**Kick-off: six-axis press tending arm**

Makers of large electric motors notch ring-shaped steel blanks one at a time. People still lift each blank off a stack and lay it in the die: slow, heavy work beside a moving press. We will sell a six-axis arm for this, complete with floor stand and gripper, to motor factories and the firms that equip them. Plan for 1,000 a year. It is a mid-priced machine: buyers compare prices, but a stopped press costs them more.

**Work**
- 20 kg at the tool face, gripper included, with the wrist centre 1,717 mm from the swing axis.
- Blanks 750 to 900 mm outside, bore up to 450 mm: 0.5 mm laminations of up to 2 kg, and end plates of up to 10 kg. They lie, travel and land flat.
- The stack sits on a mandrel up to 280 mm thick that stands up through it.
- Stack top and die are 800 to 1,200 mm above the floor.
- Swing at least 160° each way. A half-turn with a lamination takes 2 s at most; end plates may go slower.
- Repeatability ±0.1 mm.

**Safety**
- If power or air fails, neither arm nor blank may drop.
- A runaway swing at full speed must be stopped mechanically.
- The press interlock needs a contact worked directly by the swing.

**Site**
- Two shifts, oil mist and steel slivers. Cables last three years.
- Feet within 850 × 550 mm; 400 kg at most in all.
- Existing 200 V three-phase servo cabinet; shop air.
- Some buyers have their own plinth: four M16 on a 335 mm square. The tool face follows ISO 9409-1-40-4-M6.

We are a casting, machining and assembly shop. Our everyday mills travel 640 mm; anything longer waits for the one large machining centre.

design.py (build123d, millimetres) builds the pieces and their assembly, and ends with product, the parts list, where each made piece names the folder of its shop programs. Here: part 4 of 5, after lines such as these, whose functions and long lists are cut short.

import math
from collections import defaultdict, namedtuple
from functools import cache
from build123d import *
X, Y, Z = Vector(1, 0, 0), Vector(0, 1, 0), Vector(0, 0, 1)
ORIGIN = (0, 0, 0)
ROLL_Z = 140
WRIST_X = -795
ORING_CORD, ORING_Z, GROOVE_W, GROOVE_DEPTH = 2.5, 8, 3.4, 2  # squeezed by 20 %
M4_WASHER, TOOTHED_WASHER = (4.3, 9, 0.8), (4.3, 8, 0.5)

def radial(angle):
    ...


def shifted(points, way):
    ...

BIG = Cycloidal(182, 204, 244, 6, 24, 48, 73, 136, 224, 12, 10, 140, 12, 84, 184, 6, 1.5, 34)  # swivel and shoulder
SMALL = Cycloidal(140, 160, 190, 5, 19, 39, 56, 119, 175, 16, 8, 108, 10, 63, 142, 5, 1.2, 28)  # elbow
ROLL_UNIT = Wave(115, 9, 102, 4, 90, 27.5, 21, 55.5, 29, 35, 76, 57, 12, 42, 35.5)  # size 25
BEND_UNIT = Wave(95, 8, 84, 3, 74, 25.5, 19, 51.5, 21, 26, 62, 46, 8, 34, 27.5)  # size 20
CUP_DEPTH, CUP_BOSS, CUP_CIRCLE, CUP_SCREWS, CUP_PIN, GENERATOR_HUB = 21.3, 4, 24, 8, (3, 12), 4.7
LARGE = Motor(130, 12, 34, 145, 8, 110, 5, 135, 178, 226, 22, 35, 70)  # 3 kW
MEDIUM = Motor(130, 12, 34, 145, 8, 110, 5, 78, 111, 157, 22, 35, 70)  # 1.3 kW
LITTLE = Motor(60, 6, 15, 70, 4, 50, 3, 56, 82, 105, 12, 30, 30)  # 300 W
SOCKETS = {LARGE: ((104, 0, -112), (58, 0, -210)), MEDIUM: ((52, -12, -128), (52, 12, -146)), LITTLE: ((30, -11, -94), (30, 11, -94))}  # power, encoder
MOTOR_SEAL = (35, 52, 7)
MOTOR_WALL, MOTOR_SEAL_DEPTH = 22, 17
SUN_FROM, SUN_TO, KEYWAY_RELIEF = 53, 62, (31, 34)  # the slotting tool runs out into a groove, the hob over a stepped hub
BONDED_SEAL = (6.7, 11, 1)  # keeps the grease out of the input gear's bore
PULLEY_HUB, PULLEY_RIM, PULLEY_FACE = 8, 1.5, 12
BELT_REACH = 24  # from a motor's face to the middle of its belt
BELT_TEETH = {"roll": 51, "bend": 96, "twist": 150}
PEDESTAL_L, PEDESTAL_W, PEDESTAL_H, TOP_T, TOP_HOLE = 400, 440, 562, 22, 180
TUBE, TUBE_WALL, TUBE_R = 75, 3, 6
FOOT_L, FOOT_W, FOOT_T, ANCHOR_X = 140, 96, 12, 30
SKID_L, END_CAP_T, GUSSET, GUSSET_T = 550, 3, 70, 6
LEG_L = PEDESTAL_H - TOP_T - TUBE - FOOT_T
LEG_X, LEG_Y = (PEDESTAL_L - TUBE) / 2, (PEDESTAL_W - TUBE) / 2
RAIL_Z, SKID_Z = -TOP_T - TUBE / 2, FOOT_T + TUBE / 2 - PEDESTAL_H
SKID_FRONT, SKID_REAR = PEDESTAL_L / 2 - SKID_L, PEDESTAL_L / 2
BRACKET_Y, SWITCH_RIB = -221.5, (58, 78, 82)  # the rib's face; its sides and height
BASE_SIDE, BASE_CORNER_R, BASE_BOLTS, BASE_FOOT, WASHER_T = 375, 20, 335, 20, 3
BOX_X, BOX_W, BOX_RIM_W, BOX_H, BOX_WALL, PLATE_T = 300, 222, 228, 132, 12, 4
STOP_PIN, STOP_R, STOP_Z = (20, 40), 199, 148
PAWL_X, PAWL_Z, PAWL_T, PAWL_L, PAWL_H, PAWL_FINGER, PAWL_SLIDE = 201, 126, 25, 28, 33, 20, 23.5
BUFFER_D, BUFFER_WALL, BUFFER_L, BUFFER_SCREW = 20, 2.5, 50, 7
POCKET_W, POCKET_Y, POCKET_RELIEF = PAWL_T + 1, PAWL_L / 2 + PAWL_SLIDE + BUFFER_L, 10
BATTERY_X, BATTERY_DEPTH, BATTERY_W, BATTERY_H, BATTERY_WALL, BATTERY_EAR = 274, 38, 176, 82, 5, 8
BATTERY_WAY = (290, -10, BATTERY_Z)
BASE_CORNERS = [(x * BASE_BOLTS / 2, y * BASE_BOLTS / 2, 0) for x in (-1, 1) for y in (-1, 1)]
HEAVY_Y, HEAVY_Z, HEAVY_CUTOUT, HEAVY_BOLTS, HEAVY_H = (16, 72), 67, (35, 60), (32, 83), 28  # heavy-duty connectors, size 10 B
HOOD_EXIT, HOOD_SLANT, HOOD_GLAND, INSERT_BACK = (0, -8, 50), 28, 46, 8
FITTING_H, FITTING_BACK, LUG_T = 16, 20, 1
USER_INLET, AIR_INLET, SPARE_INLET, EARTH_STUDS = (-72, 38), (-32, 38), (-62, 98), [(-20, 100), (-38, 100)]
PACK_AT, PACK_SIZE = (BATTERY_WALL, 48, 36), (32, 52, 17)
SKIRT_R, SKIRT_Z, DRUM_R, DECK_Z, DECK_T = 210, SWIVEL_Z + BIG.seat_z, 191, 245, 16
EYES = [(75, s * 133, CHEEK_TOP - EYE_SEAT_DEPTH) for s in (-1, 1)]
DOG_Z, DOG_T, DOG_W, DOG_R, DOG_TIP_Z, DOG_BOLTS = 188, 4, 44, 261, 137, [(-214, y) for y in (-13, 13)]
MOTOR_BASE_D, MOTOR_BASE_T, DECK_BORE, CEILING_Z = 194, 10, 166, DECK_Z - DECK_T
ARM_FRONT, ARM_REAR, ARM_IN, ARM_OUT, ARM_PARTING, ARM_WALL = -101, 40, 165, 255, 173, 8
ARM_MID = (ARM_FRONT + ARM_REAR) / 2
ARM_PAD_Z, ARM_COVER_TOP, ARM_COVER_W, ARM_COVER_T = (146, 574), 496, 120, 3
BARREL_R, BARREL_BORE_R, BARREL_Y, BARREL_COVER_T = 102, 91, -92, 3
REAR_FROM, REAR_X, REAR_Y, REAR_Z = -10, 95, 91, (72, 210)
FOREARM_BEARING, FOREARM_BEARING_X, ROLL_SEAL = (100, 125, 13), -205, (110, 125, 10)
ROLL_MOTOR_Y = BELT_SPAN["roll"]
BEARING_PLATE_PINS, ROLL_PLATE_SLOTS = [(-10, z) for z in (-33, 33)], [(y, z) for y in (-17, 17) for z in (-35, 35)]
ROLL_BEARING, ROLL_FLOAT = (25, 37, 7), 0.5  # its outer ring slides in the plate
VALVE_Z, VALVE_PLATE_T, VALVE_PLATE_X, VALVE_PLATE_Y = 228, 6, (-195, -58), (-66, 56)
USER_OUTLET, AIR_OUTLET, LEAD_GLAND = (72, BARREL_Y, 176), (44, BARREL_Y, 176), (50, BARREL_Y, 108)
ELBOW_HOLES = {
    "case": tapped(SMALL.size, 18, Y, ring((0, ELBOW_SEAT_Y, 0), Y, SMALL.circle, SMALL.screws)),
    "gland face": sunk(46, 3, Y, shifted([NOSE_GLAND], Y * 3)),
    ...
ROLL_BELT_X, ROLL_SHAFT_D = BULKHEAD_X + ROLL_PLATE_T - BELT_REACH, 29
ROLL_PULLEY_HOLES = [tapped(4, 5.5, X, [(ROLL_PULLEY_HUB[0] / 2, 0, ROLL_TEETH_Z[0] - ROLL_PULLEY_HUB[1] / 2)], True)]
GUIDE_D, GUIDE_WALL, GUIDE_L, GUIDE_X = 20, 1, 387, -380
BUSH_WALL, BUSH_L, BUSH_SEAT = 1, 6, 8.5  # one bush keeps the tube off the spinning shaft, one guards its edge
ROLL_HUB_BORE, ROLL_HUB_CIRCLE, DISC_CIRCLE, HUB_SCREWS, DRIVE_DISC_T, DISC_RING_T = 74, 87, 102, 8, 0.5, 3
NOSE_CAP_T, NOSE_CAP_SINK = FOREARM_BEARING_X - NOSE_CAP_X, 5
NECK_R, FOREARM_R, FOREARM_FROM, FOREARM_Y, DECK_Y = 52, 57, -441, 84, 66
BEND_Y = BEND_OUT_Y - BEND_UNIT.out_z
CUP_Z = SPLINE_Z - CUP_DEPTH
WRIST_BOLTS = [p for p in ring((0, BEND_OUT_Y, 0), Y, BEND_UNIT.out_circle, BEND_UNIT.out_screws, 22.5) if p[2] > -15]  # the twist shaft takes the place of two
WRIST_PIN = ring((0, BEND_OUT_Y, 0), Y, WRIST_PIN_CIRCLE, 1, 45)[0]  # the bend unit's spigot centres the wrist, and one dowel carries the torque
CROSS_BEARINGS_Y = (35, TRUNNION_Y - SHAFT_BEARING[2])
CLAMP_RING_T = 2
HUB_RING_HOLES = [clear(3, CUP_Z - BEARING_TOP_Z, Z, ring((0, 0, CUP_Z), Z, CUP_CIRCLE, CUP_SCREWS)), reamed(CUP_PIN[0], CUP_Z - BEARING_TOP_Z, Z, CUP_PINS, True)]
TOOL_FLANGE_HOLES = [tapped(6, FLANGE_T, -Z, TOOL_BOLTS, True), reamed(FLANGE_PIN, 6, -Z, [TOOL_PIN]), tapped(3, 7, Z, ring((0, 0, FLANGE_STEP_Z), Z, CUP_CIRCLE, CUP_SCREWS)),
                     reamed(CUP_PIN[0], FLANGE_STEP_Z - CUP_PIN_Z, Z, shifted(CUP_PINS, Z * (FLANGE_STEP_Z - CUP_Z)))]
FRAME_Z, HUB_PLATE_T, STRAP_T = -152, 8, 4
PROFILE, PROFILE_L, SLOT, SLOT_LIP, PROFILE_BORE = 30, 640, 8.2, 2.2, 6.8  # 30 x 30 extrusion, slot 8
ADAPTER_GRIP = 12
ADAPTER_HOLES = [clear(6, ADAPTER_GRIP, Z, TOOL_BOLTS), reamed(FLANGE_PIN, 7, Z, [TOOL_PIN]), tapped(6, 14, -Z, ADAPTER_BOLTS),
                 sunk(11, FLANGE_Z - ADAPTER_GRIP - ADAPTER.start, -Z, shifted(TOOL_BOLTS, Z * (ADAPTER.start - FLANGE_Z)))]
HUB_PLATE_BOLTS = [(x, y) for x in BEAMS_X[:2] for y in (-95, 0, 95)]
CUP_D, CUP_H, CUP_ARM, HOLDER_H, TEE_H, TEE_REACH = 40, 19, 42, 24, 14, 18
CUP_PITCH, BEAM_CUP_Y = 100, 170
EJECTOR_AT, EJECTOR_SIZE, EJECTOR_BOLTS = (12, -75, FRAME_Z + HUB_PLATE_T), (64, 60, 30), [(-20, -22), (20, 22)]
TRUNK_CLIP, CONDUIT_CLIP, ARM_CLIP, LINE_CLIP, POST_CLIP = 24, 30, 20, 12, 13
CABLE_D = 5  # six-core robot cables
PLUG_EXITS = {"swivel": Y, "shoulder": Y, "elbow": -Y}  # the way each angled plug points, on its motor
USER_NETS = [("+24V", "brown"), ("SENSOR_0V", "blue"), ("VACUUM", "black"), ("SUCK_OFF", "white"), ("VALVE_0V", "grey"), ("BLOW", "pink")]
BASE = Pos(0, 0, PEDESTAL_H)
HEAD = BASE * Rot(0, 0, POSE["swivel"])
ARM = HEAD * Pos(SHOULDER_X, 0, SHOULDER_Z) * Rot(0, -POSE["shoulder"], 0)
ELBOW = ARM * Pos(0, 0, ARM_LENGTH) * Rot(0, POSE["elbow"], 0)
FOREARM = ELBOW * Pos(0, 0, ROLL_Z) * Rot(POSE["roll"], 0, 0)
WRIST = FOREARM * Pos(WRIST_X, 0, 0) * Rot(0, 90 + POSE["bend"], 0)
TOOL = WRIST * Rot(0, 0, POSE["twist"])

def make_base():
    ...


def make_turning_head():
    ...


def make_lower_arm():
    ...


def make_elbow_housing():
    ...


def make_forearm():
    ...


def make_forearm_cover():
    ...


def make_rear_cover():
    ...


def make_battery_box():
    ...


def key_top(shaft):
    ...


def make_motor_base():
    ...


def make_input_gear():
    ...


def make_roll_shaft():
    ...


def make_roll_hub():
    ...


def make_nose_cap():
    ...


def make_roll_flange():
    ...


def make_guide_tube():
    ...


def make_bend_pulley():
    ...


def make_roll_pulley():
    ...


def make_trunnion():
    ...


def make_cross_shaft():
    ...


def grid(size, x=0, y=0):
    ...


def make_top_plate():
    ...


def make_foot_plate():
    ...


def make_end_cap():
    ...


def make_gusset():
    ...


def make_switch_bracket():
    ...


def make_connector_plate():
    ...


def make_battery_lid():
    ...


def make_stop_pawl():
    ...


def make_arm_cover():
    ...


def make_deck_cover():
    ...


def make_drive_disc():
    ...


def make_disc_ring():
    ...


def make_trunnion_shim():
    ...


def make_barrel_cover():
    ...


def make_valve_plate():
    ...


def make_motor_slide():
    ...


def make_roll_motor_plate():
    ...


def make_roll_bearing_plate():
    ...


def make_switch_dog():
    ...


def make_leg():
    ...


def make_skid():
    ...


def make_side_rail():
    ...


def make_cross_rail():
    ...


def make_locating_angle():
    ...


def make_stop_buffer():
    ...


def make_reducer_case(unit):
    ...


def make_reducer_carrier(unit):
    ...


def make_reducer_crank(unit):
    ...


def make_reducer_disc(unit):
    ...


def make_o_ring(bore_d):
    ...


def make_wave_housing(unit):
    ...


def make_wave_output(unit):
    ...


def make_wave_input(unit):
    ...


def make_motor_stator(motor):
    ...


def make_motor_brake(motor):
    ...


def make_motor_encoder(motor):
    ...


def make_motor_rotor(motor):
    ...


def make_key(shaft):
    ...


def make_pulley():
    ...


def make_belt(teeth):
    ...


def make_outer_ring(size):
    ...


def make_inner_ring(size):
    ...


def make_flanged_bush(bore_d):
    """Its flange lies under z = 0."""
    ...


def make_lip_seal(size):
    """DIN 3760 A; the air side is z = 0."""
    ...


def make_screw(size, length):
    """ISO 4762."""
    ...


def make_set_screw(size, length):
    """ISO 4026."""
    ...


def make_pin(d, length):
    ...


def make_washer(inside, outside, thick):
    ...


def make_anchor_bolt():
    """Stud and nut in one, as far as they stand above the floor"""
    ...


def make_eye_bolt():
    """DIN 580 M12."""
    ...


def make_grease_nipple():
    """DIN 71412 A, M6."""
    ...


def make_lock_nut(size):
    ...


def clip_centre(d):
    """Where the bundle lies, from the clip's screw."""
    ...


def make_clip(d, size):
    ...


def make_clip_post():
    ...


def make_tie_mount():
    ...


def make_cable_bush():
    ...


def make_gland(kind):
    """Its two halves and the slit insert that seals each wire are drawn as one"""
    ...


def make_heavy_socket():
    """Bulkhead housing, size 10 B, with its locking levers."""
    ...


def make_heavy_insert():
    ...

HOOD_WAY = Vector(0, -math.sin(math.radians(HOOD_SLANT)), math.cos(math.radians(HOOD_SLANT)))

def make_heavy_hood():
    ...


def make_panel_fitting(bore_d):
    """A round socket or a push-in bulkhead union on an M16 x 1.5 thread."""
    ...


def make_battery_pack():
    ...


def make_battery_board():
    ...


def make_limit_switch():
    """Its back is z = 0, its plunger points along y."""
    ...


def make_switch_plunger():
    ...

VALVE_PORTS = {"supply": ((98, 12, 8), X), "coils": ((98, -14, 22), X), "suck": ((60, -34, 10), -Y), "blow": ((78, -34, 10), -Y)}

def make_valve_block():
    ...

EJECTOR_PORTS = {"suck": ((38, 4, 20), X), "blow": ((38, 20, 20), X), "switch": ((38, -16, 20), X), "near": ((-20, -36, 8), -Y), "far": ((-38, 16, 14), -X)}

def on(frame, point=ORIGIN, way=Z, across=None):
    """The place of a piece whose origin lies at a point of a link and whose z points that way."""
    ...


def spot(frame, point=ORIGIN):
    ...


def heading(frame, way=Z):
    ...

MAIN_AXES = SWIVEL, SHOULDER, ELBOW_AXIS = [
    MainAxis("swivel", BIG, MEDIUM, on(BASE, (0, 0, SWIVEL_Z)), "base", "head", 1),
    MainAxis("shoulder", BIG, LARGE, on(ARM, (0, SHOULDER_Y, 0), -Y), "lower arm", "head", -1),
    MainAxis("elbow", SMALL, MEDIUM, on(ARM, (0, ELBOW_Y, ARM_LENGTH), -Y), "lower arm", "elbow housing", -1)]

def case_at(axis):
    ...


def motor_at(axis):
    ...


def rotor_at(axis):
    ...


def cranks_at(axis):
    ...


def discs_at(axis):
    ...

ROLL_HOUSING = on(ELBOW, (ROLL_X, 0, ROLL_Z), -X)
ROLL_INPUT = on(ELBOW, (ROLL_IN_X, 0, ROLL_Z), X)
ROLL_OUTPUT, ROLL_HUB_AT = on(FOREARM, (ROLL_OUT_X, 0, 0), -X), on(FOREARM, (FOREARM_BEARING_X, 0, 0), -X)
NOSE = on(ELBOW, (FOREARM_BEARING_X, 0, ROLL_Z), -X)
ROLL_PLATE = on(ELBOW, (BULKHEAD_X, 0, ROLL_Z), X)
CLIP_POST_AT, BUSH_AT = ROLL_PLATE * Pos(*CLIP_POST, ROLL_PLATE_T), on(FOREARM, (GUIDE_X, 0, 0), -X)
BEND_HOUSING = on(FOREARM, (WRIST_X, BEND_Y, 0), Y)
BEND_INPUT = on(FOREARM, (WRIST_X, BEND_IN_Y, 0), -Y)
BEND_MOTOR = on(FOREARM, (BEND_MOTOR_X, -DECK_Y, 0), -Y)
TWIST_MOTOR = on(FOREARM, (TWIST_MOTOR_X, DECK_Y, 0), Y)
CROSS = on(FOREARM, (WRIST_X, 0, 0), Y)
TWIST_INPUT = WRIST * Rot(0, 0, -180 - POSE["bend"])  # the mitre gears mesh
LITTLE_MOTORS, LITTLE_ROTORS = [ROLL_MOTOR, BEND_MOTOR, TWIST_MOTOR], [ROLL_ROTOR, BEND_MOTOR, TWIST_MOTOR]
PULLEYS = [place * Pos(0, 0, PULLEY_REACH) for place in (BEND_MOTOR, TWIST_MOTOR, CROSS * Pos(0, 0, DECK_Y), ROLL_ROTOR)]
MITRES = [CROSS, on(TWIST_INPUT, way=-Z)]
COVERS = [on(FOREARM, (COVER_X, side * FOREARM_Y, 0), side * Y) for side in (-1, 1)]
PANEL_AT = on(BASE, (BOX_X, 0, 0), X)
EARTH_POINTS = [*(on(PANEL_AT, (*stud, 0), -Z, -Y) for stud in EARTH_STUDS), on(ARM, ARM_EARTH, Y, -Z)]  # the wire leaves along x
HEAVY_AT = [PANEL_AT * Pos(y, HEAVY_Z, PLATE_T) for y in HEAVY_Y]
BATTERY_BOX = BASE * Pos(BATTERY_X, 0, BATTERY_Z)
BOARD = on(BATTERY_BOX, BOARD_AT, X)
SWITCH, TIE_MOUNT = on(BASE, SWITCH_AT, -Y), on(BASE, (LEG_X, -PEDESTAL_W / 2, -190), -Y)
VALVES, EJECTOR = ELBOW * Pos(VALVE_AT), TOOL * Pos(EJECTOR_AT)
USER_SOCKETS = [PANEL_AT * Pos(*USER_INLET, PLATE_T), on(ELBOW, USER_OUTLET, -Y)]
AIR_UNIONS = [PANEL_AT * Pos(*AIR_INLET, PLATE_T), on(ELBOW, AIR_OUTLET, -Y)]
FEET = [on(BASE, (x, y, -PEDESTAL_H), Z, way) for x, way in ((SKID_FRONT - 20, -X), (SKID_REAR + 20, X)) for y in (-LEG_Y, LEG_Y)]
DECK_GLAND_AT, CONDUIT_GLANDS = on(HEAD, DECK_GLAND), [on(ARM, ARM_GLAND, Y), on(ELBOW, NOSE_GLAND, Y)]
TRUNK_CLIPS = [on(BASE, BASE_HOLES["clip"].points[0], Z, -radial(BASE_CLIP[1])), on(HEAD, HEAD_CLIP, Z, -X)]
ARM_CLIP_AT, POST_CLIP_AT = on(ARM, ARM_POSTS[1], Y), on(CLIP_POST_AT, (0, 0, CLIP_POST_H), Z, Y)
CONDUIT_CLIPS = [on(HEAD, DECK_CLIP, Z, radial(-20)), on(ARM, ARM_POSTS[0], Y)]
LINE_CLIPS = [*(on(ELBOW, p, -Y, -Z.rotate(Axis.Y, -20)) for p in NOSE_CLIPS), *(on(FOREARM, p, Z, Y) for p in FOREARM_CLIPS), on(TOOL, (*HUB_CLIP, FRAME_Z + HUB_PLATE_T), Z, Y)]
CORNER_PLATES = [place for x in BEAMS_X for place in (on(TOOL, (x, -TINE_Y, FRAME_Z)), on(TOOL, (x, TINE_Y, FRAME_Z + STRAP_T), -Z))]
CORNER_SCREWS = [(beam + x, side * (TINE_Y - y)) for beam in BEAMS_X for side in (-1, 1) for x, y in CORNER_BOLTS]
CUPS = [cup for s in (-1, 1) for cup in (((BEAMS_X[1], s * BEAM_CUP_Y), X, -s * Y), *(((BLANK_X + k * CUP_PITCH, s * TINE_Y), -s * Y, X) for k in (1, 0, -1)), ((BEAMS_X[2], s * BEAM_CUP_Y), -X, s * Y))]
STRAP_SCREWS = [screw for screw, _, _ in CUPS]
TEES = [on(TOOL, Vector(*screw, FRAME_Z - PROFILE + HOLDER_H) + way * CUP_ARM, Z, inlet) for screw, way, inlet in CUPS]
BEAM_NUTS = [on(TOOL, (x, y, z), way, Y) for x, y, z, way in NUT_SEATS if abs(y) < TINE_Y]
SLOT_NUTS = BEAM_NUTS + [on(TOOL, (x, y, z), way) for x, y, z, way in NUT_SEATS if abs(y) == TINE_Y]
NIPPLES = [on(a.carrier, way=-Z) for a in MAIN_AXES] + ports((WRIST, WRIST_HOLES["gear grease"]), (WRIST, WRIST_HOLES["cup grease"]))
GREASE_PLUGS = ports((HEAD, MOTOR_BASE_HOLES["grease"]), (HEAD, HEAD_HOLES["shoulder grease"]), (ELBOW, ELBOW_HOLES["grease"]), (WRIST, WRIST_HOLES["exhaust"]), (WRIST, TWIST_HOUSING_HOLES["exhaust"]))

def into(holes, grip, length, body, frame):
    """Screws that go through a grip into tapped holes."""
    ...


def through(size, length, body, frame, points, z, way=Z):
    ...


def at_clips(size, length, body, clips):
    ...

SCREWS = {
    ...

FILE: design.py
    "flexspline": through(3, 14, "gripper", TOOL, HUB_RING_HOLES[0].points, CUP_Z + CUP_BOSS + CLAMP_RING_T),
    "adapter": into(TOOL_FLANGE_HOLES[0], ADAPTER_GRIP, 20, "gripper", TOOL),
    "hub": into(ADAPTER_HOLES[2], HUB_PLATE_T, 20, "gripper", TOOL),
    "hub plate": through(6, 16, "gripper", TOOL, HUB_PLATE_BOLTS, FRAME_Z + HUB_PLATE_T),
    "corners": through(6, 12, "gripper", TOOL, CORNER_SCREWS, FRAME_Z + STRAP_T),
    "straps": through(6, 12, "gripper", TOOL, STRAP_SCREWS, FRAME_Z - PROFILE - STRAP_T, -Z),
    "ejector": through(4, 30, "gripper", EJECTOR, EJECTOR_BOLTS, EJECTOR_SIZE[2] - 7),
    "gripper clip": at_clips(5, 8, "gripper", LINE_CLIPS[5:])}


def screws(size, length):
    return [place * make_screw(size, length) for group in SCREWS.values() if group[:2] == (size, length) for place in group.places]


def screw_names(job):
    size, length = SCREWS[job][:2]
    jobs = [name for name, group in SCREWS.items() if group[:2] == (size, length) for _ in group.places]
    return [f"Screw M{size}x{length}-{k}" for k, name in enumerate(jobs, 1) if name == job]


def copies(name, last, first=1):
    return [f"{name}-{k}" for k in range(first, last + 1)]


def reducer_names(axis):
    """Case, carrier, cranks, discs and O-ring of a main axis."""
    name, k = ("Elbow reducer", 1) if axis.unit is SMALL else ("Main reducer", MAIN_AXES.index(axis) + 1)
    return f"{name} case-{k}", f"{name} carrier-{k}", copies(f"{name} crank", 3 * k, 3 * k - 2), copies(f"{name} disc", 2 * k, 2 * k - 1), f"{name} O-ring-{k}"


MOTOR_NAMES = {joint: [f"{name} motor {part}-{k}" for part in ("stator", "brake", "encoder", "rotor")] for joint, name, k in (
    ("swivel", "Medium", 1), ("shoulder", "Large", 1), ("elbow", "Medium", 2), ("roll", "Small", 1), ("bend", "Small", 2), ("twist", "Small", 3))}
WRIST_WASHERS = copies("Washer M4", HUB_SCREWS + len(WRIST_BOLTS), HUB_SCREWS + 1)


def bearing(name, k=1):
    return [f"{name} bearing outer ring-{k}", f"{name} bearing inner ring-{k}"]


# ================= Order of assembly =================
def put(names, frame=BASE, way=Z, travel=60):
    return {"put": [names] if isinstance(names, str) else names, "from": heading(frame, way), "travel": travel}


def fasten(job, travel=0):
    return put(screw_names(job), SCREWS[job].places[0], Z, travel or SCREWS[job].length + 2)


def stretched(o_ring):
    return {"put": [o_ring], "in_place": "opened"}  # it is stretched over the pilot


def sideways(names, frame, way, lift, side, reach):
    """What comes in from the side and is then set down."""
    return {"put": names, "path": [heading(frame, way * lift), heading(frame, side * reach)]}


def one_by_one(names, places, lift, centre, reach=120):
    """Screws and washers under an overhang, each brought in toward the middle of its pattern."""
    steps = []
    for name, place in zip(names, places):
        x, y, _ = (place.inverse() * centre).position
        steps.append(sideways([name], place, Z, lift, -Vector(x, y).normalized(), reach))
    return steps


def group(name, steps, frame, way, travel):
    """Builds a group on the bench, then fits it."""
    return [{"group": name, "steps": [{"put": steps[0]["put"]}, *steps[1:]]}, put(f"@{name}", frame, way, travel)]


def reducer_steps(axis):
    case, carrier, cranks, discs, o_ring = reducer_names(axis)
    return [*group(f"{axis.name} reducer", [put([case, carrier, *cranks, *discs]), stretched(o_ring), put(f"Grease nipple-{MAIN_AXES.index(axis) + 1}", axis.carrier, -Z)], axis.carrier, -Z, 120),
            fasten(f"{axis.name} case")]


def main_motor_steps(axis):
    k, rotor = MAIN_AXES.index(axis) + 1, rotor_at(axis)
    return [put(f"Motor seal-{k}", rotor, -Z, 140),
            {"group": f"{axis.name} motor", "steps": [{"put": MOTOR_NAMES[axis.name]}, put(f"Key 6x20-{k}", rotor, X), put(f"Input gear-{k}", rotor),
                                                      put(f"Bonded seal-{k}", rotor), fasten(f"{axis.name} gear")]},
            sideways(["@swivel motor"], HEAD, Z, 70, X, 260) if axis is SWIVEL else put(f"@{axis.name} motor", rotor, -Z, 190),
            sideways(screw_names("swivel motor"), HEAD, Z, 130, X, 260) if axis is SWIVEL else fasten(f"{axis.name} motor", 160)]


def pulley_steps(k):
    return [put(f"Key 4x16-{k % 4 + 1}", PULLEYS[k - 1], X), put(f"Pulley-{k}", PULLEYS[k - 1]), put(f"Set screw M5x8-{k}", PULLEYS[k - 1], Y, 20)]


def belt_motor_steps(name, k, frame):
    return [*group(f"{name} motor", [put(MOTOR_NAMES[name]), put(f"Motor slide-{k}", frame), fasten(f"{name} motor", LITTLE.length + 20), *pulley_steps(k)], frame, Z, 140),
            {"put": [f"{name.capitalize()} belt-1"], "in_place": "threaded"}, fasten(f"{name} slide")]  # the endless belt is laid on while the slide is slack

def assembly_order():
    return [
        {"put": ["Top plate-1"]}, put(copies("Leg", 4), way=-Z), put(copies("Side rail", 2), way=-Z, travel=LEG_L), put(copies("Cross rail", 2), way=-Z, travel=LEG_L), put(copies("Skid", 2), way=-Z),
        put(copies("Cross rail", 5, 3), way=-Z, travel=100), put(copies("End cap", 2), way=-X), put(copies("End cap", 4, 3), way=X), put(copies("Foot plate", 4), way=-Z),
        put(copies("Gusset", 2), way=X, travel=100), put("Locating angle-1", way=-Z, travel=100), put(copies("Washer", 8, 5)), put(copies("Anchor bolt", 4)),
        *group("swivel", [
            put("Turning head-1"), *group("motor base", [put("Motor base-1"), stretched("Motor base O-ring-1")], BASE, -Z, 100), fasten("motor base"),
            *reducer_steps(SWIVEL), put("Stop pin-1", way=-Z),
            *group("base", [put("Base-1"), put(["Stop pawl-1", *copies("Stop buffer", 2)]), fasten("buffers")], BASE, -Z, 150),
            fasten("swivel carrier"), put(copies("Eye bolt", 2))], BASE, Z, 100),
        *one_by_one(copies("Washer", 4), SCREWS["base"].places, 5, BASE), *one_by_one(screw_names("base"), SCREWS["base"].places, 42, BASE),
        *main_motor_steps(SWIVEL), put("Grease plug-1", travel=200), put("Switch dog-1"), fasten("dog"),
        *reducer_steps(SHOULDER), *main_motor_steps(SHOULDER), put(copies("Grease plug", 3, 2), HEAD, -Y),
        put("Lower arm-1", ARM, Y, 100), fasten("shoulder carrier"),
        *group("elbow", [
            put("Elbow housing-1"), put(copies("Blanking screw", 4), ELBOW, -Y, 150), *reducer_steps(ELBOW_AXIS), *main_motor_steps(ELBOW_AXIS),
            sideways(["Barrel cover-1"], ELBOW, -Y, 5, X, 120), put("Barrel cover-2", ELBOW, -X, 120), fasten("barrel cover"),
            *group("roll unit", [put(["Roll reducer housing-1", "Roll reducer output-1", "Roll reducer input-1"]), put("Roll shaft-1", ELBOW, X), fasten("roll shaft"),
                                 put("Key 3x16-1", ROLL_INPUT, X), put("Roll pulley-1", ELBOW, X), put("Set screw M4x5-1", ROLL_INPUT, X, 20), put(bearing("Roll"), ELBOW, X)], ELBOW, -X, 240),
            fasten("roll unit"),
            *group("roll hub", [put("Roll hub-1"), put(bearing("Forearm"), ELBOW, -X), put("Drive disc-1", ELBOW, X), put(copies("Washer M4", HUB_SCREWS), ELBOW, X), fasten("disc rim")], ELBOW, -X, 60),
            put("Disc ring-1", ELBOW, -X), fasten("drive disc"), *group("nose cap", [put("Nose cap-1"), put("Roll seal-1", ELBOW, -X)], ELBOW, -X, 60), fasten("nose cap"),
            *group("roll flange", [put("Roll flange-1"), put("Dowel 6x12-2", ELBOW, -X)], ELBOW, -X, 60), fasten("roll flange"),
            put("Guide tube-1", ELBOW, -X, 250), put("Cable bush-1", ELBOW, -X), put(copies("Dowel 5x16", 2), ELBOW, X, 120),
            *group("roll motor", [put(MOTOR_NAMES["roll"]), put("Roll motor plate-1", ELBOW, -X), fasten("roll motor", LITTLE.length + 20), *pulley_steps(4)], ELBOW, X, 140),
            {"put": ["Roll belt-1"], "in_place": "threaded"},  # it hangs on the motor's pulley and slips over the rimless roll pulley while the plate is slack
            *group("bearing plate", [put("Roll bearing plate-1"), put("Tube bush-1", ELBOW, -X)], ELBOW, X, 140), fasten("bearing plate"), fasten("roll plate"),
            put("Edge bush-1", ELBOW, X, 120), put("Clip post-1", ELBOW, X, 120),
            put("Grease plug-4", ELBOW, X), put(["User socket-2", "Air union-2"], ELBOW, -Y)], ELBOW, -Y, 100),
        fasten("elbow carrier"),
        put("Forearm-1", FOREARM, -X, 170), *one_by_one(screw_names("collar"), SCREWS["collar"].places, 22, FOREARM),
        *group("wrist", [
            put("Wrist body-1"),
            *group("twist shaft", [put("Twist shaft-1"), put(bearing("Twist"), WRIST, -Z), put("Mitre gear-2", WRIST), put("Spring pin-2", MITRES[1], X)], WRIST, -Z, 60),
            put("Bearing retainer-2", WRIST, -Z), fasten("wrist retainer"), put("Twist spacer-1", WRIST, -Z),
            put("Key 3x8-1", TWIST_INPUT, X, 6), put("Wave generator-1", WRIST, -Z), put("End washer-1", WRIST, -Z), fasten("generator"),
            *group("flange", [put("Twist cap-1"), put("Flange seal-1", WRIST, -Z), put("Tool flange-1", WRIST, -Z), put(bearing("Flange"), WRIST), put(copies("Dowel 3x12", 4), WRIST),
                              put("Hub ring-1", WRIST), put("Twist housing-1", WRIST), put("Flexspline-1", WRIST), put("Clamp ring-1", WRIST), fasten("flexspline"), put("Circular spline-1", WRIST)], WRIST, -Z, 60),
            fasten("twist housing"), put(copies("Grease nipple", 5, 4), WRIST, X), put("Grease plug-5", WRIST, -X), put("Grease plug-6", GREASE_PLUGS[5])], FOREARM, -X, 150),
        put("Dowel 5x16-3", FOREARM, -Y),
        put(["Bend reducer housing-1", "Bend reducer output-1", "Bend reducer input-1"], FOREARM, -Y), fasten("bend unit"),
        put(WRIST_WASHERS, FOREARM, Y, 100), fasten("wrist"), put("Bend pulley-1", FOREARM, -Y), fasten("bend pulley"),
        *group("trunnion", [
            put("Trunnion-1"), put("Trunnion shim-1", CROSS, -Z), put(bearing("Wrist"), CROSS, -Z),
            *group("cross shaft", [put("Cross shaft-1"), put(bearing("Shaft"), CROSS, -Z), put(bearing("Shaft", 2), CROSS)], CROSS, Z, 70),
            put("Bearing retainer-1", CROSS), fasten("trunnion retainer"), put("Mitre gear-1", CROSS, -Z), put("Spring pin-1", CROSS, X), *pulley_steps(3)], CROSS, Z, 90),
        fasten("trunnion"), *belt_motor_steps("bend", 1, BEND_MOTOR), *belt_motor_steps("twist", 2, TWIST_MOTOR),
        put("Battery box-1"), fasten("battery box"), put(["Battery board-1", "Battery pack-1"], way=X), fasten("board"),
        *group("panel", [put("Connector plate-1"), put(["Heavy socket-1", "Heavy insert-1"], way=X), put(["Heavy socket-2", "Heavy insert-2"], way=X), fasten("heavy sockets"),
                         put(copies("Toothed washer", 2), way=-X), fasten("earth"), put(["User socket-1", "Air union-1", "Spare union-1"], way=X), put(copies("Lock nut M16", 3), way=-X)], BASE, X, 60),
        fasten("panel"),
        # Clips and split glands close round the laid harnesses; the driver reaches both trunk clips through the hand hole in the deck.
        put("Trunk clip-1", travel=260), fasten("base clip"), put("Trunk clip-2", travel=110), fasten("loop clip"), put("Deck gland-1"),
        put("Conduit clip-1", HEAD, Y, 150), sideways(screw_names("deck clip"), HEAD, Z, 130, X, 260),
        put(["Conduit clip-2", "Arm clip-1", "Conduit gland-1", "Toothed washer-3"], ARM, Y, 100), fasten("arm clips"), fasten("arm earth"),
        put("Conduit gland-2", ELBOW, Y), put("Lead gland-1", ELBOW, -Y), put("Post clip-1", ELBOW, X), fasten("post clip"),
        put("Deck cover-1"), fasten("deck cover"), put("Arm cover-1", ARM, Y), fasten("arm cover"), put("Battery lid-1", way=X), fasten("battery lid"), put("Rear cover-1", ELBOW, X), fasten("rear cover"),
        put("Forearm cover-1", FOREARM, -Y), fasten("bend cover"), put("Forearm cover-2", FOREARM, Y), fasten("twist cover"),
        put("Valve plate-1", ELBOW), fasten("valve plate"), put("Valve block-1", ELBOW), fasten("valves"),
        put(copies("Line clip", 2), ELBOW, -Y), fasten("nose clips"), put(copies("Line clip", 5, 3), FOREARM), fasten("forearm clips"),
        *group("adapter", [put("Gripper adapter-1"), put("Dowel 6x12-1", TOOL)], TOOL, -Z, 60), fasten("adapter"),
        *group("gripper", [
            put("Hub plate-1"), put(copies("Gripper bar", 3), TOOL, -Z), put(copies("Slot nut", len(BEAM_NUTS)), TOOL, Y, PROFILE_L),
            put(copies("Gripper bar", 5, 4), TOOL, -Z), put(copies("Slot nut", len(SLOT_NUTS), len(BEAM_NUTS) + 1), TOOL, -X, PROFILE_L),
            put(copies("Corner plate", len(CORNER_PLATES)), TOOL), fasten("hub plate"), fasten("corners"), put(copies("Bar cap", 2), TOOL, -X), put(copies("Bar cap", 4, 3), TOOL, X),
            put(copies("Cup strap", len(CUPS)), TOOL, -Z), fasten("straps"), put(copies("Cup holder", len(CUPS)), TOOL), put(copies("Suction cup", len(CUPS)), TOOL, -Z),
            put(copies("Flow valve", len(CUPS)), TOOL), put(copies("Hose tee", len(CUPS) - 2) + copies("Hose elbow", 2), TOOL),
            put(["Ejector-1", "Line clip-6"], TOOL), fasten("ejector"), fasten("gripper clip")], TOOL, -Z, 80),
        fasten("hub"),
        put(["Switch bracket-1", "Tie mount-1"], way=-Y), fasten("bracket"),
        put(["Limit switch-1", "Switch plunger-1"], way=-Y), fasten("switch"), put(copies("Heavy hood", 2), way=X)]


def end(copy, by, frame, point=ORIGIN, out=Z, **more):
    return {"on": copy, "by": by, "at": spot(frame, point), "out": heading(frame, out), **{word: heading(frame, v) if isinstance(v, Vector) else v for word, v in more.items()}}


def breakout(frame, point, along):
    return {"at": spot(frame, point), "along": heading(frame, Vector(along).normalized())}


def clipped(name, k=1):
    places, d = {"Trunk": (TRUNK_CLIPS, TRUNK_CLIP), "Conduit": (CONDUIT_CLIPS, CONDUIT_CLIP), "Line": (LINE_CLIPS, LINE_CLIP), "Arm": ([ARM_CLIP_AT], ARM_CLIP), "Post": ([POST_CLIP_AT], POST_CLIP)}[name]
    return {"by": f"{name} clip-{k}", **breakout(places[k - 1], clip_centre(d), Y)}


def run(start, length, stop, frame=BASE, *points, cover=None):
    return {"via": [start, length, *(spot(frame, p) for p in points), stop], **({"cover": cover} if cover else {})}


def hose(start, stop, colour="black"):
    return {"kind": f"{colour} PU hose 6x4", "d": 6, "from": start, "to": stop}


def user_cores():
    return [[net, str(pin), str(pin), colour, 0.2] for pin, (net, colour) in enumerate(USER_NETS, 1)]


def to_floor(x, y):
    """Where a lead goes on along the floor, to the cabinet or the air main."""
    return {"by": "open", "at": [x, y, 12], "out": [-1, 0, 0]}


# Each motor: its size and place, its power and encoder plugs, the gauge of its phases and their current
Feed = namedtuple("Feed", "motor place plug signal_plug gauge amps")
FEEDS = {"swivel": Feed(MEDIUM, motor_at(SWIVEL), "M12 power 6", "M12 8", 16, 7), "shoulder": Feed(LARGE, motor_at(SHOULDER), "M23 6", "M12 8", 14, 12),
         "elbow": Feed(MEDIUM, motor_at(ELBOW_AXIS), "M12 power 6", "M12 8", 16, 7),
         **{name: Feed(LITTLE, place, "Micro-Fit 2x3", "Micro-Fit 2x4", 22, 2) for name, place in zip(("roll", "bend", "twist"), LITTLE_MOTORS)}}
WRIST_PAIRS = {"wrist power": ("Micro-Fit 2x6", (28, -78, 132)), "wrist feedback": ("Micro-Fit 2x7", (28, -78, 154))}  # on the wall of the elbow's rear box


def motor_ends(name, **more):
    (motor, place, plug, signal_plug, _, _), (stator, _, encoder, _) = FEEDS[name], MOTOR_NAMES[name]
    more |= {"exit": PLUG_EXITS[name]} if name in PLUG_EXITS else {"row": Y}
    return {f"{name} motor": end(stator if motor is LARGE else encoder, plug, place, SOCKETS[motor][0], X, **more), f"{name} encoder": end(encoder, signal_plug, place, SOCKETS[motor][1], X, **more)}


def motor_leads(name):
    """Net, gauge, colour and current of each pin of a motor's plug."""
    axis, (gauge, amps) = list(FEEDS).index(name) + 1, FEEDS[name][-2:]
    return [(f"U{axis}", gauge, "red", amps), (f"V{axis}", gauge, "white", amps), (f"W{axis}", gauge, "blue", amps), ("PE", gauge, "green-yellow", 0),
            (f"BRAKE{axis}", 22, "orange", 0.8), ("BRAKE_0V", 22, "black", 0.8)]


def motor_cable(name, start, stop, first, shift=0):
    """Its pins follow on first at its start, and on shift at its stop."""
    return {"kind": "6x0.34 PTFE 600 V robot cable", "d": CABLE_D, "from": start, "to": stop,
            "cores": [[net, str(first + pin), str(shift + pin), colour, amps] for pin, (net, _, colour, amps) in enumerate(motor_leads(name), 1)]}


def encoder_cable(name, start, stop, first, shift=0):
    axis = list(FEEDS).index(name) + 1
    cores = (("+5V", "red", 0.15), ("0V", "black", 0.15), (f"DATA{axis}+", "blue", 0.01), (f"DATA{axis}-", "white", 0.01), ("BAT", "orange", 0.001), ("GND", "grey", 0.001))
    return {"kind": "6x0.14 screened twisted-pair robot cable", "d": CABLE_D, "from": start, "to": stop,
            "cores": [[net, str(first + pin), str(shift + pin), colour, amps] for pin, (net, colour, amps) in enumerate(cores, 1)]}


def pair_ends(other, out):
    return {name: end("Elbow housing-1", plug, ELBOW, point, out, row=Z, mates=f"{other}.{name}") for name, (plug, point) in WRIST_PAIRS.items()}


def arm_harness():
    back = (0, 0, -FITTING_BACK)
    ends = {"power": end("Heavy insert-1", "heavy-duty", HEAVY_AT[0], (0, -8, -INSERT_BACK), -Z, drawn="Heavy insert-1", amps=10),
            "shoulder power": end("Heavy insert-1", "heavy-duty", HEAVY_AT[0], (0, 20, -INSERT_BACK), -Z, drawn="Heavy insert-1", amps=16, keyed="its own module"),
            "feedback": end("Heavy insert-2", "heavy-duty", HEAVY_AT[1], (0, 0, -INSERT_BACK), -Z, drawn="Heavy insert-2", amps=10, keyed="coding pins"),
            **{name: end(screw, "ring M4", place, ORIGIN, X, row=Z) for name, screw, place in zip(("earth", "earth link", "arm earth"), screw_names("earth") + screw_names("arm earth"), EARTH_POINTS)},
            "backup": {"board": "Battery board-1", "ref": "J3", "fitted_in_place": True},
            **{f"user {side}": end(f"User socket-{k}", "solder", USER_SOCKETS[k - 1], back, -Z, pitch=1.5) for k, side in ((1, "in"), (2, "out"))},
            **{f"air {side}": end(f"Air union-{k}", "fitting", AIR_UNIONS[k - 1], back, -Z) for k, side in ((1, "in"), (2, "out"))},
            **motor_ends("swivel"), **motor_ends("shoulder"), **motor_ends("elbow"), **motor_ends("roll"), **pair_ends("Wrist", -X)}
    wires = [["PE", "power.37", "earth.1", "AWG14 PTFE green-yellow"], ["PE", "earth link.1", "arm earth.1", "AWG14 PTFE green-yellow"]]  # the lower arm carries no motor
    for name, module, first in (("swivel", "power", 0), ("shoulder", "shoulder power", 0), ("elbow", "power", 6)):
        wires += [[net, f"{module}.{first + pin}", f"{name} motor.{pin}", f"AWG{gauge} PTFE 600 V {colour}", amps] for pin, (net, gauge, colour, amps) in enumerate(motor_leads(name), 1)]
    wires += [[net, f"backup.{2 * k + pin}", f"feedback.{6 * k + 4 + pin}", f"AWG26 PTFE {colour}", 0.001] for k in range(6) for pin, net, colour in ((1, "BAT", "red"), (2, "GND", "black"))]
    cables = [hose("air in", "air out", "blue"), {"kind": "6x0.14 screened robot cable", "d": CABLE_D, "from": "user in", "to": "user out", "cores": user_cores()},
              motor_cable("roll", "power", "roll motor", 12), motor_cable("bend", "power", "wrist power", 18), motor_cable("twist", "power", "wrist power", 24, 6),
              *(encoder_cable(name, "feedback", f"{name} encoder", 6 * k) for k, name in enumerate(list(FEEDS)[:4])),
              encoder_cable("bend", "feedback", "wrist feedback", 24), encoder_cable("twist", "feedback", "wrist feedback", 30, 6)]
    holds = {
        "box": breakout(BASE, (205, 10, 55), -X), "base": clipped("Trunk", 1), "head": clipped("Trunk", 2), "deck": {"by": "Deck gland-1", **breakout(DECK_GLAND_AT, (0, 0, 12), Z)},
        **{name: {"by": f"Conduit gland-{k + 1}", **breakout(CONDUIT_GLANDS[k], (0, 0, 10), Z)} for k, name in enumerate(("arm out", "nose"))},
        "main motors": breakout(HEAD, (116, -86, 296), (-0.3, 0, 1)), "arch": clipped("Conduit", 1), "arm in": clipped("Conduit", 2), "arm": clipped("Arm"),
        "rear": breakout(ELBOW, (-35, -54, 156), X), "lead": {"by": "Lead gland-1", **breakout(ELBOW, LEAD_GLAND, -Y)}}
    loop = [radial(angle) * 152 + Z * z for angle, z in ((85, 32), (125, 33), (160, 38), (183, 62), (191, 106), (183, 156), (160, 184), (120, 186), (75, 186))]
    runs = [
        run("power", 95, "box"), run("shoulder power", 105, "box"), run("feedback", 120, "box"), run("earth", 125, "box"), run("earth link", 135, "box"), run("user in", 125, "box"), run("air in", 100, "box"),
        run("backup", 175, "box", BASE, (298, -14, 155), BATTERY_WAY, (280, -6, 100), cover="sleeve"),
        run("box", 170, "base", BASE, (155, 45, 38), cover="braid"),
        run("base", 785, "head", BASE, *loop, cover="braid"),  # rolls round the swivel reducer
        run("head", 142, "deck", HEAD, (148, -45, 192), cover="braid"), run("deck", 37, "main motors", cover="conduit 26"),
        run("main motors", 140, "swivel motor", cover="conduit 7"), run("main motors", 145, "swivel encoder"),
        run("main motors", 245, "shoulder motor", cover="conduit 8"), run("main motors", 310, "shoulder encoder"),
        run("main motors", 440, "arch", HEAD, (60, -90, 345), (-15, -84, 345), (-64, -58, 335), (-88, -10, 315), (-76, 42, 292), cover="conduit 22"),
        run("arch", 575, "arm in", HEAD, (-25, 165, 290), (-80, 232, 350), (-150, 242, 450), (-166, 240, 600), cover="conduit 22"),
        run("arm in", 225, "arm", cover="braid"), run("arm", 43, "arm earth"), run("arm", 195, "arm out", ARM, (ARM_MID, 192, 475), cover="braid"),
        run("arm out", 800, "nose", ARM, (-30, 330, 570), (-70, 330, 700), (-170, 230, 760), cover="conduit 22"),
        run("nose", 135, "rear", cover="braid"),
        run("rear", 105, "air out", ELBOW, (15, -40, 175), (40, -30, 178)), run("rear", 130, "user out"), run("rear", 175, "roll motor"), run("rear", 170, "roll encoder"),
        run("rear", 138, "lead", ELBOW, (20, -45, 128)), run("lead", 110, "elbow motor", cover="sleeve"), run("lead", 140, "elbow encoder"),
        run("rear", 70, "wrist power"), run("rear", 64, "wrist feedback")]
    return {"name": "Arm", "after": screw_names("board")[0], "ends": ends, "holds": holds, "runs": runs, "wires": wires, "cables": cables}


def wrist_harness():
    """From the plug pairs in the elbow's rear box through the guide tube to the forearm's motors, whose housings are clicked on after threading."""
    ends = {**pair_ends("Arm", X), **motor_ends("bend", fitted_in_place=True), **motor_ends("twist", fitted_in_place=True)}
    holds = {"post": clipped("Post"), "bush": {"by": "Cable bush-1", **breakout(BUSH_AT, (0, 0, -4), Z)}}
    runs = [
        run("wrist power", 75, "post"), run("wrist feedback", 75, "post"),
        run("post", 468, "bush", ELBOW, (40, 0, ROLL_Z), (-200, 0, ROLL_Z)),  # twists along the roll axis
        run("bush", 95, "twist motor"), run("bush", 95, "twist encoder"),
        run("bush", 245, "bend motor", FOREARM, (-465, 5, -38), (-525, 15, -38)), run("bush", 245, "bend encoder", FOREARM, (-465, 5, 38), (-525, 15, 38))]
    cables = [cable for name, first in (("bend", 0), ("twist", 6))
              for cable in (motor_cable(name, "wrist power", f"{name} motor", first), encoder_cable(name, "wrist feedback", f"{name} encoder", first))]
    return {"name": "Wrist", "after": screw_names("board")[0], "ends": ends, "holds": holds, "runs": runs, "cables": cables}


def tool_harness():
    """Valve coils, vacuum switch and the two hoses, outside along the forearm."""
    ends = {"socket": end("User socket-2", "M12 8", USER_SOCKETS[1], (0, 0, FITTING_H), exit=Y),
            "coils": end("Valve block-1", "M8 3", VALVES, *VALVE_PORTS["coils"]), "switch": end("Ejector-1", "M8 3", EJECTOR, *EJECTOR_PORTS["switch"]),
            **{f"{port} valve": end("Valve block-1", "fitting", VALVES, *VALVE_PORTS[port]) for port in ("suck", "blow")},
            **{port: end("Ejector-1", "fitting", EJECTOR, *EJECTOR_PORTS[port]) for port in ("suck", "blow")}}
    coil = [Vector(25, -118 - 2.5 * k, -62) - X.rotate(Axis.Y, -60 * k) * 58 for k in range(8)]  # slack for the bend and twist axes
    runs = [
        run("socket", 175, "coils"), run("socket", 260, "clip 1", ELBOW, (40, -120, 240), (-30, -95, 205)), run("suck valve", 140, "clip 1", ELBOW, (-70, -112, 215)), run("blow valve", 140, "clip 1", ELBOW, (-58, -106, 215)),
        run("clip 1", 91, "clip 2"),
        run("clip 2", 620, "clip 3", FOREARM, (-260, -100, -45), (-275, -112, -105), (-225, -124, -120), (-205, -128, -65), (-260, -110, 0), (-350, -75, 60)),
        run("clip 3", 121, "clip 4"), run("clip 4", 121, "clip 5"),
        run("clip 5", 900, "clip 6", WRIST, (-12, -108, 76), (-25, -114, 30), *coil),
        run("clip 6", 80, "suck"), run("clip 6", 85, "blow"), run("clip 6", 60, "switch")]
    nets = {net: str(pin) for pin, (net, _) in enumerate(USER_NETS, 1)}
    cables = [hose("suck valve", "suck"), hose("blow valve", "blow", "grey"),
              *({"kind": "3x0.14 robot cable", "d": 3.5, "from": "socket", "to": unit, "cores": [[net, nets[net], str(pin), colour, 0.1] for pin, net, colour in zip((1, 3, 4), names, ("brown", "blue", "black"))]}
                for unit, names in (("coils", ("SUCK_OFF", "VALVE_0V", "BLOW")), ("switch", ("+24V", "SENSOR_0V", "VACUUM"))))]
    return {"name": "Tool lines", "ends": ends, "holds": {f"clip {k}": clipped("Line", k) for k in range(1, 7)}, "runs": runs, "cables": cables}


def air_line(name, start, stop, length, frame=BASE, *points, colour="black"):
    return {"name": name, "ends": {"in": start, "out": stop}, "runs": [run("in", length, "out", frame, *points)], "cables": [hose("in", "out", colour)]}


def air_lines():
    lines = [air_line("Air supply", to_floor(420, -330), end("Air union-1", "fitting", AIR_UNIONS[0], (0, 0, FITTING_H)), 770, BASE, (330, -260, -420), (385, -90, -150), colour="grey"),
             air_line("Valve supply", end("Air union-2", "fitting", AIR_UNIONS[1], (0, 0, FITTING_H)), end("Valve block-1", "fitting", VALVES, *VALVE_PORTS["supply"]), 215, ELBOW, (25, -125, 222), (-5, -55, 240), colour="grey")]
    straight, high = CUP_PITCH - 2 * TEE_REACH + 1, FRAME_Z + 20
    for half, (port, side, feed) in enumerate((("near", -1, [42]), ("far", 1, [250, (-58, -25, high), (-45, 60, high)]))):
        start = end("Ejector-1", "fitting", EJECTOR, *EJECTOR_PORTS[port])
        hoses = [feed, [185, (-40, side * 280, high)], [straight], [straight], [175, (-420, side * 268, high)]]
        for k, (copy, (length, *points)) in enumerate(zip([*copies("Hose tee", 4 * half + 4, 4 * half + 1), f"Hose elbow-{half + 1}"], hoses)):
            place = TEES[5 * half + k]
            lines.append(air_line(f"Vacuum {port} {k + 1}", start, end(copy, "fitting", place, (TEE_REACH, 0, TEE_H), X), length, TOOL, *points))
            start = end(copy, "fitting", place, (-TEE_REACH, 0, TEE_H), -X)
    return lines


def leads():
    """The battery's lead, and those that go to the cabinet."""
    mouth = Vector(HOOD_EXIT) + HOOD_WAY * HOOD_GLAND
    heavy = [{"name": name, "ends": {"plug": end(f"Heavy socket-{k + 1}", "heavy-duty", HEAVY_AT[k] * Pos(0, 0, HEAVY_H), mouth, HOOD_WAY, drawn=f"Heavy hood-{k + 1}", amps=contact), "cabinet": to_floor(720, y)},
              "runs": [run("plug", 755, "cabinet", BASE, (520, y, -110), (545, y, -420))], "cables": [{"kind": kind, "d": 18, "from": "cabinet", "to": "plug", "amps": amps}]}
             for k, (name, kind, amps, contact, y) in enumerate((("Power lead", "screened motor cable", 12, 16, -20), ("Feedback lead", "screened encoder cable", 0.2, 10, 90)))]  # the most loaded core and its contact
    signals = {
        "name": "Signal leads",
        "ends": {"user": end("User socket-1", "M12 8", USER_SOCKETS[0], (0, 0, FITTING_H), exit=-Y), "zone": end("Limit switch-1", "lead", SWITCH, (-8, -46, 20), -Y), "cabinet": to_floor(330, -290)},
        "holds": {"leg": {"tie": "Tie mount-1", **breakout(TIE_MOUNT, (0, 0, 16), -Y)}},
        "runs": [run("user", 385, "leg", BASE, (290, -160, -35), (195, -235, -90), cover="conduit 10"), run("zone", 340, "leg", BASE, (10, -240, -58), (120, -232, -75), cover="conduit 10"),
                 run("leg", 485, "cabinet", BASE, (LEG_X, -250, -440), cover="conduit 14")],
        "cables": [{"kind": "6x0.25 cable", "d": 6, "from": "cabinet", "to": "user", "cores": user_cores()},
                   {"kind": "2x0.5 cable", "d": 5.5, "from": "cabinet", "to": "zone", "cores": [["+24V", "7", "1", "brown", 0.02], ["ZONE", "8", "2", "blue", 0.02]]}]}
    battery = {"name": "Battery lead", "after": screw_names("board")[0],
               "ends": {"pack": end("Battery pack-1", "lead", BATTERY_BOX * Pos(PACK_AT), (PACK_SIZE[2] / 2, -PACK_SIZE[0] / 2, 18), -Y), "board": {"board": "Battery board-1", "ref": "J1"}},
               "runs": [run("pack", 55, "board")], "wires": [["PACK1", "pack.1", "board.1", "AWG24 red", 0.001], ["GND", "pack.2", "board.2", "AWG24 black", 0.001]]}
    return [*heavy, signals, battery]


if __name__ == "__main__":
    def each(piece, places):
        return [place * piece for place in places]

    BIG_AXES, MEDIUM_AXES = [SWIVEL, SHOULDER], [SWIVEL, ELBOW_AXIS]
    SHAFT_BEARINGS = [CROSS * Pos(0, 0, y) for y in CROSS_BEARINGS_Y]
    assembly = Compound(children=[
        BASE * Pos(0, 0, -TOP_T) * make_top_plate(),  # Top plate-1
        *each(make_leg(), [BASE * Pos(x, y, -TOP_T - LEG_L / 2) for x, y in grid((2 * LEG_X, 2 * LEG_Y))]),  # Leg
        *each(make_side_rail(), [BASE * Pos(0, y, RAIL_Z) for y in (-LEG_Y, LEG_Y)]),  # Side rail
        *each(make_cross_rail(), [BASE * Pos(x, 0, z) for x, z in ((-LEG_X, RAIL_Z), (LEG_X, RAIL_Z), (-LEG_X, SKID_Z), (LEG_X, SKID_Z), (SKID_FRONT + TUBE / 2, SKID_Z))]),  # Cross rail
        *each(make_skid(), [BASE * Pos(SKID_FRONT + SKID_L / 2, y, SKID_Z) for y in (-LEG_Y, LEG_Y)]),  # Skid
        *each(make_end_cap(), [on(BASE, (x, y, SKID_Z), X) for x in (SKID_FRONT - END_CAP_T, SKID_REAR) for y in (-LEG_Y, LEG_Y)]),  # End cap
        *each(make_foot_plate(), FEET),  # Foot plate
        *each(make_gusset(), [on(BASE, (SKID_REAR + END_CAP_T, side * (LEG_Y + 26) + GUSSET_T / 2, FOOT_T - PEDESTAL_H), -Y) for side in (-1, 1)]),  # Gusset
        on(BASE, (TUBE / 2 - LEG_X, 0, SKID_Z + 8), Y) * make_locating_angle(),  # Locating angle-1
        *each(make_washer(17, 30, WASHER_T), [BASE * Pos(x, y, BASE_FOOT - 1) for x, y, _ in BASE_CORNERS] + [foot * Pos(ANCHOR_X, 0, FOOT_T) for foot in FEET]),  # Washer
        *each(make_anchor_bolt(), [foot * Pos(ANCHOR_X, 0, FOOT_T + WASHER_T) for foot in FEET]),  # Anchor bolt
        on(BASE, (0, BRACKET_Y, 0), -Y) * make_switch_bracket(),  # Switch bracket-1
        SWITCH * make_limit_switch(),  # Limit switch-1
        SWITCH * make_switch_plunger(),  # Switch plunger-1
        TIE_MOUNT * make_tie_mount(),  # Tie mount-1

        BASE * make_base(),  # Base-1
        on(BASE, (PAWL_X - PAWL_T / 2, 0, PAWL_Z), X) * make_stop_pawl(),  # Stop pawl-1
        *each(make_stop_buffer(), [on(BASE, (PAWL_X, side * POCKET_Y, PAWL_Z + BUFFER_D / 2), -side * Y, Z) for side in (-1, 1)]),  # Stop buffer
        PANEL_AT * make_connector_plate(),  # Connector plate-1
        *each(make_heavy_socket(), HEAVY_AT),  # Heavy socket
        *each(make_heavy_insert(), HEAVY_AT),  # Heavy insert
        *each(make_heavy_hood(), [place * Pos(0, 0, HEAVY_H) for place in HEAVY_AT]),  # Heavy hood
        *each(make_panel_fitting(8), USER_SOCKETS),  # User socket
        *each(make_panel_fitting(4), AIR_UNIONS),  # Air union
        PANEL_AT * Pos(*SPARE_INLET, PLATE_T) * make_panel_fitting(0),  # Spare union-1
        *each(make_lock_nut(16), [on(PANEL_AT, (*p, 0), -Z) for p in (USER_INLET, AIR_INLET, SPARE_INLET)]),  # Lock nut M16
        *each(make_washer(*TOOTHED_WASHER), [place * Pos(0, 0, LUG_T) for place in EARTH_POINTS]),  # Toothed washer
        BATTERY_BOX * make_battery_box(),  # Battery box-1
        on(BATTERY_BOX, (BATTERY_DEPTH, 0, 0), X) * make_battery_lid(),  # Battery lid-1
        BOARD * make_battery_board(),  # Battery board-1
        BATTERY_BOX * Pos(PACK_AT) * make_battery_pack(),  # Battery pack-1

        HEAD * make_turning_head(),  # Turning head-1
        HEAD * make_motor_base(),  # Motor base-1
        HEAD * Pos(0, 0, CEILING_Z + ORING_Z) * make_o_ring(DECK_BORE),  # Motor base O-ring-1
        HEAD * Pos(0, 0, DOG_Z) * make_switch_dog(),  # Switch dog-1
        HEAD * Pos(-STOP_R, 0, STOP_Z) * make_pin(*STOP_PIN),  # Stop pin-1
        HEAD * Pos(0, 0, DECK_Z) * make_deck_cover(),  # Deck cover-1
        DECK_GLAND_AT * make_gland("Deck"),  # Deck gland-1
        *each(make_eye_bolt(), [HEAD * Pos(p) for p in EYES]),  # Eye bolt
        *each(make_reducer_case(BIG), map(case_at, BIG_AXES)),  # Main reducer case
        *each(make_reducer_carrier(BIG), [a.carrier for a in BIG_AXES]),  # Main reducer carrier
        *each(make_reducer_crank(BIG), cranks_at(SWIVEL) + cranks_at(SHOULDER)),  # Main reducer crank
        *each(make_reducer_disc(BIG), discs_at(SWIVEL) + discs_at(SHOULDER)),  # Main reducer disc
        *each(make_o_ring(BIG.body), [case_at(a) * Pos(0, 0, BIG.seat_z + ORING_Z) for a in BIG_AXES]),  # Main reducer O-ring
        case_at(ELBOW_AXIS) * make_reducer_case(SMALL),  # Elbow reducer case-1
        ELBOW_AXIS.carrier * make_reducer_carrier(SMALL),  # Elbow reducer carrier-1
        *each(make_reducer_crank(SMALL), cranks_at(ELBOW_AXIS)),  # Elbow reducer crank
        *each(make_reducer_disc(SMALL), discs_at(ELBOW_AXIS)),  # Elbow reducer disc
        case_at(ELBOW_AXIS) * Pos(0, 0, SMALL.seat_z + ORING_Z) * make_o_ring(SMALL.body),  # Elbow reducer O-ring-1
        *each(make_motor_stator(MEDIUM), map(motor_at, MEDIUM_AXES)),  # Medium motor stator
        *each(make_motor_brake(MEDIUM), map(motor_at, MEDIUM_AXES)),  # Medium motor brake
        *each(make_motor_encoder(MEDIUM), map(motor_at, MEDIUM_AXES)),  # Medium motor encoder
        *each(make_motor_rotor(MEDIUM), map(rotor_at, MEDIUM_AXES)),  # Medium motor rotor
        motor_at(SHOULDER) * make_motor_stator(LARGE),  # Large motor stator-1
        motor_at(SHOULDER) * make_motor_brake(LARGE),  # Large motor brake-1
        motor_at(SHOULDER) * make_motor_encoder(LARGE),  # Large motor encoder-1
        rotor_at(SHOULDER) * make_motor_rotor(LARGE),  # Large motor rotor-1
        *each(make_input_gear(), map(rotor_at, MAIN_AXES)),  # Input gear
        *each(make_washer(*BONDED_SEAL), [rotor_at(a) * Pos(0, 0, SUN_TO) for a in MAIN_AXES]),  # Bonded seal
        *each(make_key(MEDIUM.shaft), map(rotor_at, MAIN_AXES)),  # Key 6x20
        *each(make_lip_seal(MOTOR_SEAL), [motor_at(a) * Pos(0, 0, MOTOR_SEAL_DEPTH - MOTOR_SEAL[2]) for a in MAIN_AXES]),  # Motor seal
        *each(make_grease_nipple(), NIPPLES),  # Grease nipple
        *each(make_set_screw(6, 8), GREASE_PLUGS),  # Grease plug

        ARM * make_lower_arm(),  # Lower arm-1
        on(ARM, (0, ARM_OUT + ARM_COVER_T, 0), -Y) * make_arm_cover(),  # Arm cover-1
        *each(make_gland("Conduit"), CONDUIT_GLANDS),  # Conduit gland
        *each(make_clip(TRUNK_CLIP, 6), TRUNK_CLIPS),  # Trunk clip
        *each(make_clip(CONDUIT_CLIP, 6), CONDUIT_CLIPS),  # Conduit clip
        ARM_CLIP_AT * make_clip(ARM_CLIP, 6),  # Arm clip-1

        ELBOW * make_elbow_housing(),  # Elbow housing-1
        *each(make_set_screw(8, 8), [on(ELBOW, p, -Y) for p in shifted(ELBOW_HOLES["motor"].points, Y * (MOTOR_WALL - 8))]),  # Blanking screw
        *each(make_barrel_cover(), [on(ELBOW, (0, BARREL_Y, 0), -Y, way) for way in (X, -X)]),  # Barrel cover
        ELBOW * Pos(REAR_X, 0, 0) * make_rear_cover(),  # Rear cover-1
        on(ELBOW, LEAD_GLAND, -Y) * make_gland("Lead"),  # Lead gland-1
        ELBOW * Pos(0, 0, VALVE_Z) * make_valve_plate(),  # Valve plate-1
        VALVES * make_valve_block(),  # Valve block-1
        *each(make_clip(LINE_CLIP, 5), LINE_CLIPS),  # Line clip
        *each(make_motor_stator(LITTLE), LITTLE_MOTORS),  # Small motor stator
        *each(make_motor_brake(LITTLE), LITTLE_MOTORS),  # Small motor brake
        *each(make_motor_encoder(LITTLE), LITTLE_MOTORS),  # Small motor encoder
        *each(make_motor_rotor(LITTLE), LITTLE_ROTORS),  # Small motor rotor
        *each(make_key(LITTLE.shaft), [*LITTLE_ROTORS, CROSS * Pos(0, 0, DECK_Y)]),  # Key 4x16
        ROLL_PLATE * Pos(ROLL_MOTOR_Y, 0, 0) * make_roll_motor_plate(),  # Roll motor plate-1
        ROLL_PLATE * make_roll_bearing_plate(),  # Roll bearing plate-1
        *each(make_pin(5, 16), [*(ROLL_PLATE * Pos(*p, -8) for p in BEARING_PLATE_PINS), on(WRIST, WRIST_PIN, Y) * Pos(0, 0, -8)]),  # Dowel 5x16
        ROLL_PLATE * Pos(0, 0, -ROLL_FLOAT) * make_outer_ring(ROLL_BEARING),  # Roll bearing outer ring-1
        ROLL_PLATE * Pos(0, 0, -ROLL_FLOAT) * make_inner_ring(ROLL_BEARING),  # Roll bearing inner ring-1
        on(ELBOW, (ROLL_BELT_X, 0, ROLL_Z), X) * make_belt(BELT_TEETH["roll"]),  # Roll belt-1
        ROLL_INPUT * make_roll_pulley(),  # Roll pulley-1
        ROLL_INPUT * make_key(ROLL_SHAFT_D),  # Key 3x16-1
        on(ROLL_INPUT, (key_top(ROLL_SHAFT_D) + 5, 0, ROLL_PULLEY_HOLES[0].points[0][2]), X) * make_set_screw(4, 5),  # Set screw M4x5-1
        ROLL_INPUT * make_roll_shaft(),  # Roll shaft-1
        ROLL_HOUSING * make_wave_housing(ROLL_UNIT),  # Roll reducer housing-1
        ROLL_HOUSING * make_wave_input(ROLL_UNIT),  # Roll reducer input-1
        ROLL_OUTPUT * Pos(0, 0, -ROLL_UNIT.out_z) * make_wave_output(ROLL_UNIT),  # Roll reducer output-1
        ROLL_OUTPUT * make_drive_disc(),  # Drive disc-1
        ROLL_OUTPUT * Pos(0, 0, DRIVE_DISC_T) * make_disc_ring(),  # Disc ring-1
        *each(make_washer(*M4_WASHER), [place * Pos(0, 0, -M4_WASHER[2]) for job in ("disc rim", "wrist") for place in SCREWS[job].places]),  # Washer M4
        ROLL_HUB_AT * make_roll_hub(),  # Roll hub-1
        on(NOSE, way=-Z) * make_outer_ring(FOREARM_BEARING),  # Forearm bearing outer ring-1
        on(ROLL_HUB_AT, way=-Z) * make_inner_ring(FOREARM_BEARING),  # Forearm bearing inner ring-1
        NOSE * make_nose_cap(),  # Nose cap-1
        on(NOSE, (0, 0, NOSE_CAP_T), -Z) * make_lip_seal(ROLL_SEAL),  # Roll seal-1
        ROLL_HUB_AT * make_roll_flange(),  # Roll flange-1
        on(FOREARM, (GUIDE_X, 0, 0), X) * make_guide_tube(),  # Guide tube-1
        ROLL_PLATE * Pos(0, 0, BUSH_SEAT) * make_flanged_bush(GUIDE_D),  # Tube bush-1
        on(FOREARM, (GUIDE_X + GUIDE_L, 0, 0), -X) * make_flanged_bush(GUIDE_D - 2 * GUIDE_WALL - 2 * BUSH_WALL),  # Edge bush-1
        BUSH_AT * make_cable_bush(),  # Cable bush-1
        CLIP_POST_AT * make_clip_post(),  # Clip post-1
        POST_CLIP_AT * make_clip(POST_CLIP, 5),  # Post clip-1

        FOREARM * make_forearm(),  # Forearm-1
        *each(make_forearm_cover(), COVERS),  # Forearm cover
        *each(make_motor_slide(), [BEND_MOTOR, TWIST_MOTOR]),  # Motor slide
        *each(make_pulley(), PULLEYS),  # Pulley
        *each(make_set_screw(5, 8), [on(place, (0, LITTLE.shaft / 2 + 8, PULLEY_HUB / 2), Y) for place in PULLEYS]),  # Set screw M5x8
        on(FOREARM, (WRIST_X, -DECK_Y - BELT_REACH, 0), -Y) * make_belt(BELT_TEETH["bend"]),  # Bend belt-1
        CROSS * Pos(0, 0, DECK_Y + BELT_REACH) * make_belt(BELT_TEETH["twist"]),  # Twist belt-1
        BEND_INPUT * make_bend_pulley(),  # Bend pulley-1
        BEND_HOUSING * make_wave_housing(BEND_UNIT),  # Bend reducer housing-1
        BEND_HOUSING * make_wave_input(BEND_UNIT),  # Bend reducer input-1
        on(WRIST, (0, BEND_Y, 0), Y) * Rot(0, 0, 22.5) * make_wave_output(BEND_UNIT),  # Bend reducer output-1
        CROSS * make_trunnion(),  # Trunnion-1
        CROSS * Pos(0, 0, DECK_Y) * make_trunnion_shim(),  # Trunnion shim-1
        CROSS * make_cross_shaft(),  # Cross shaft-1
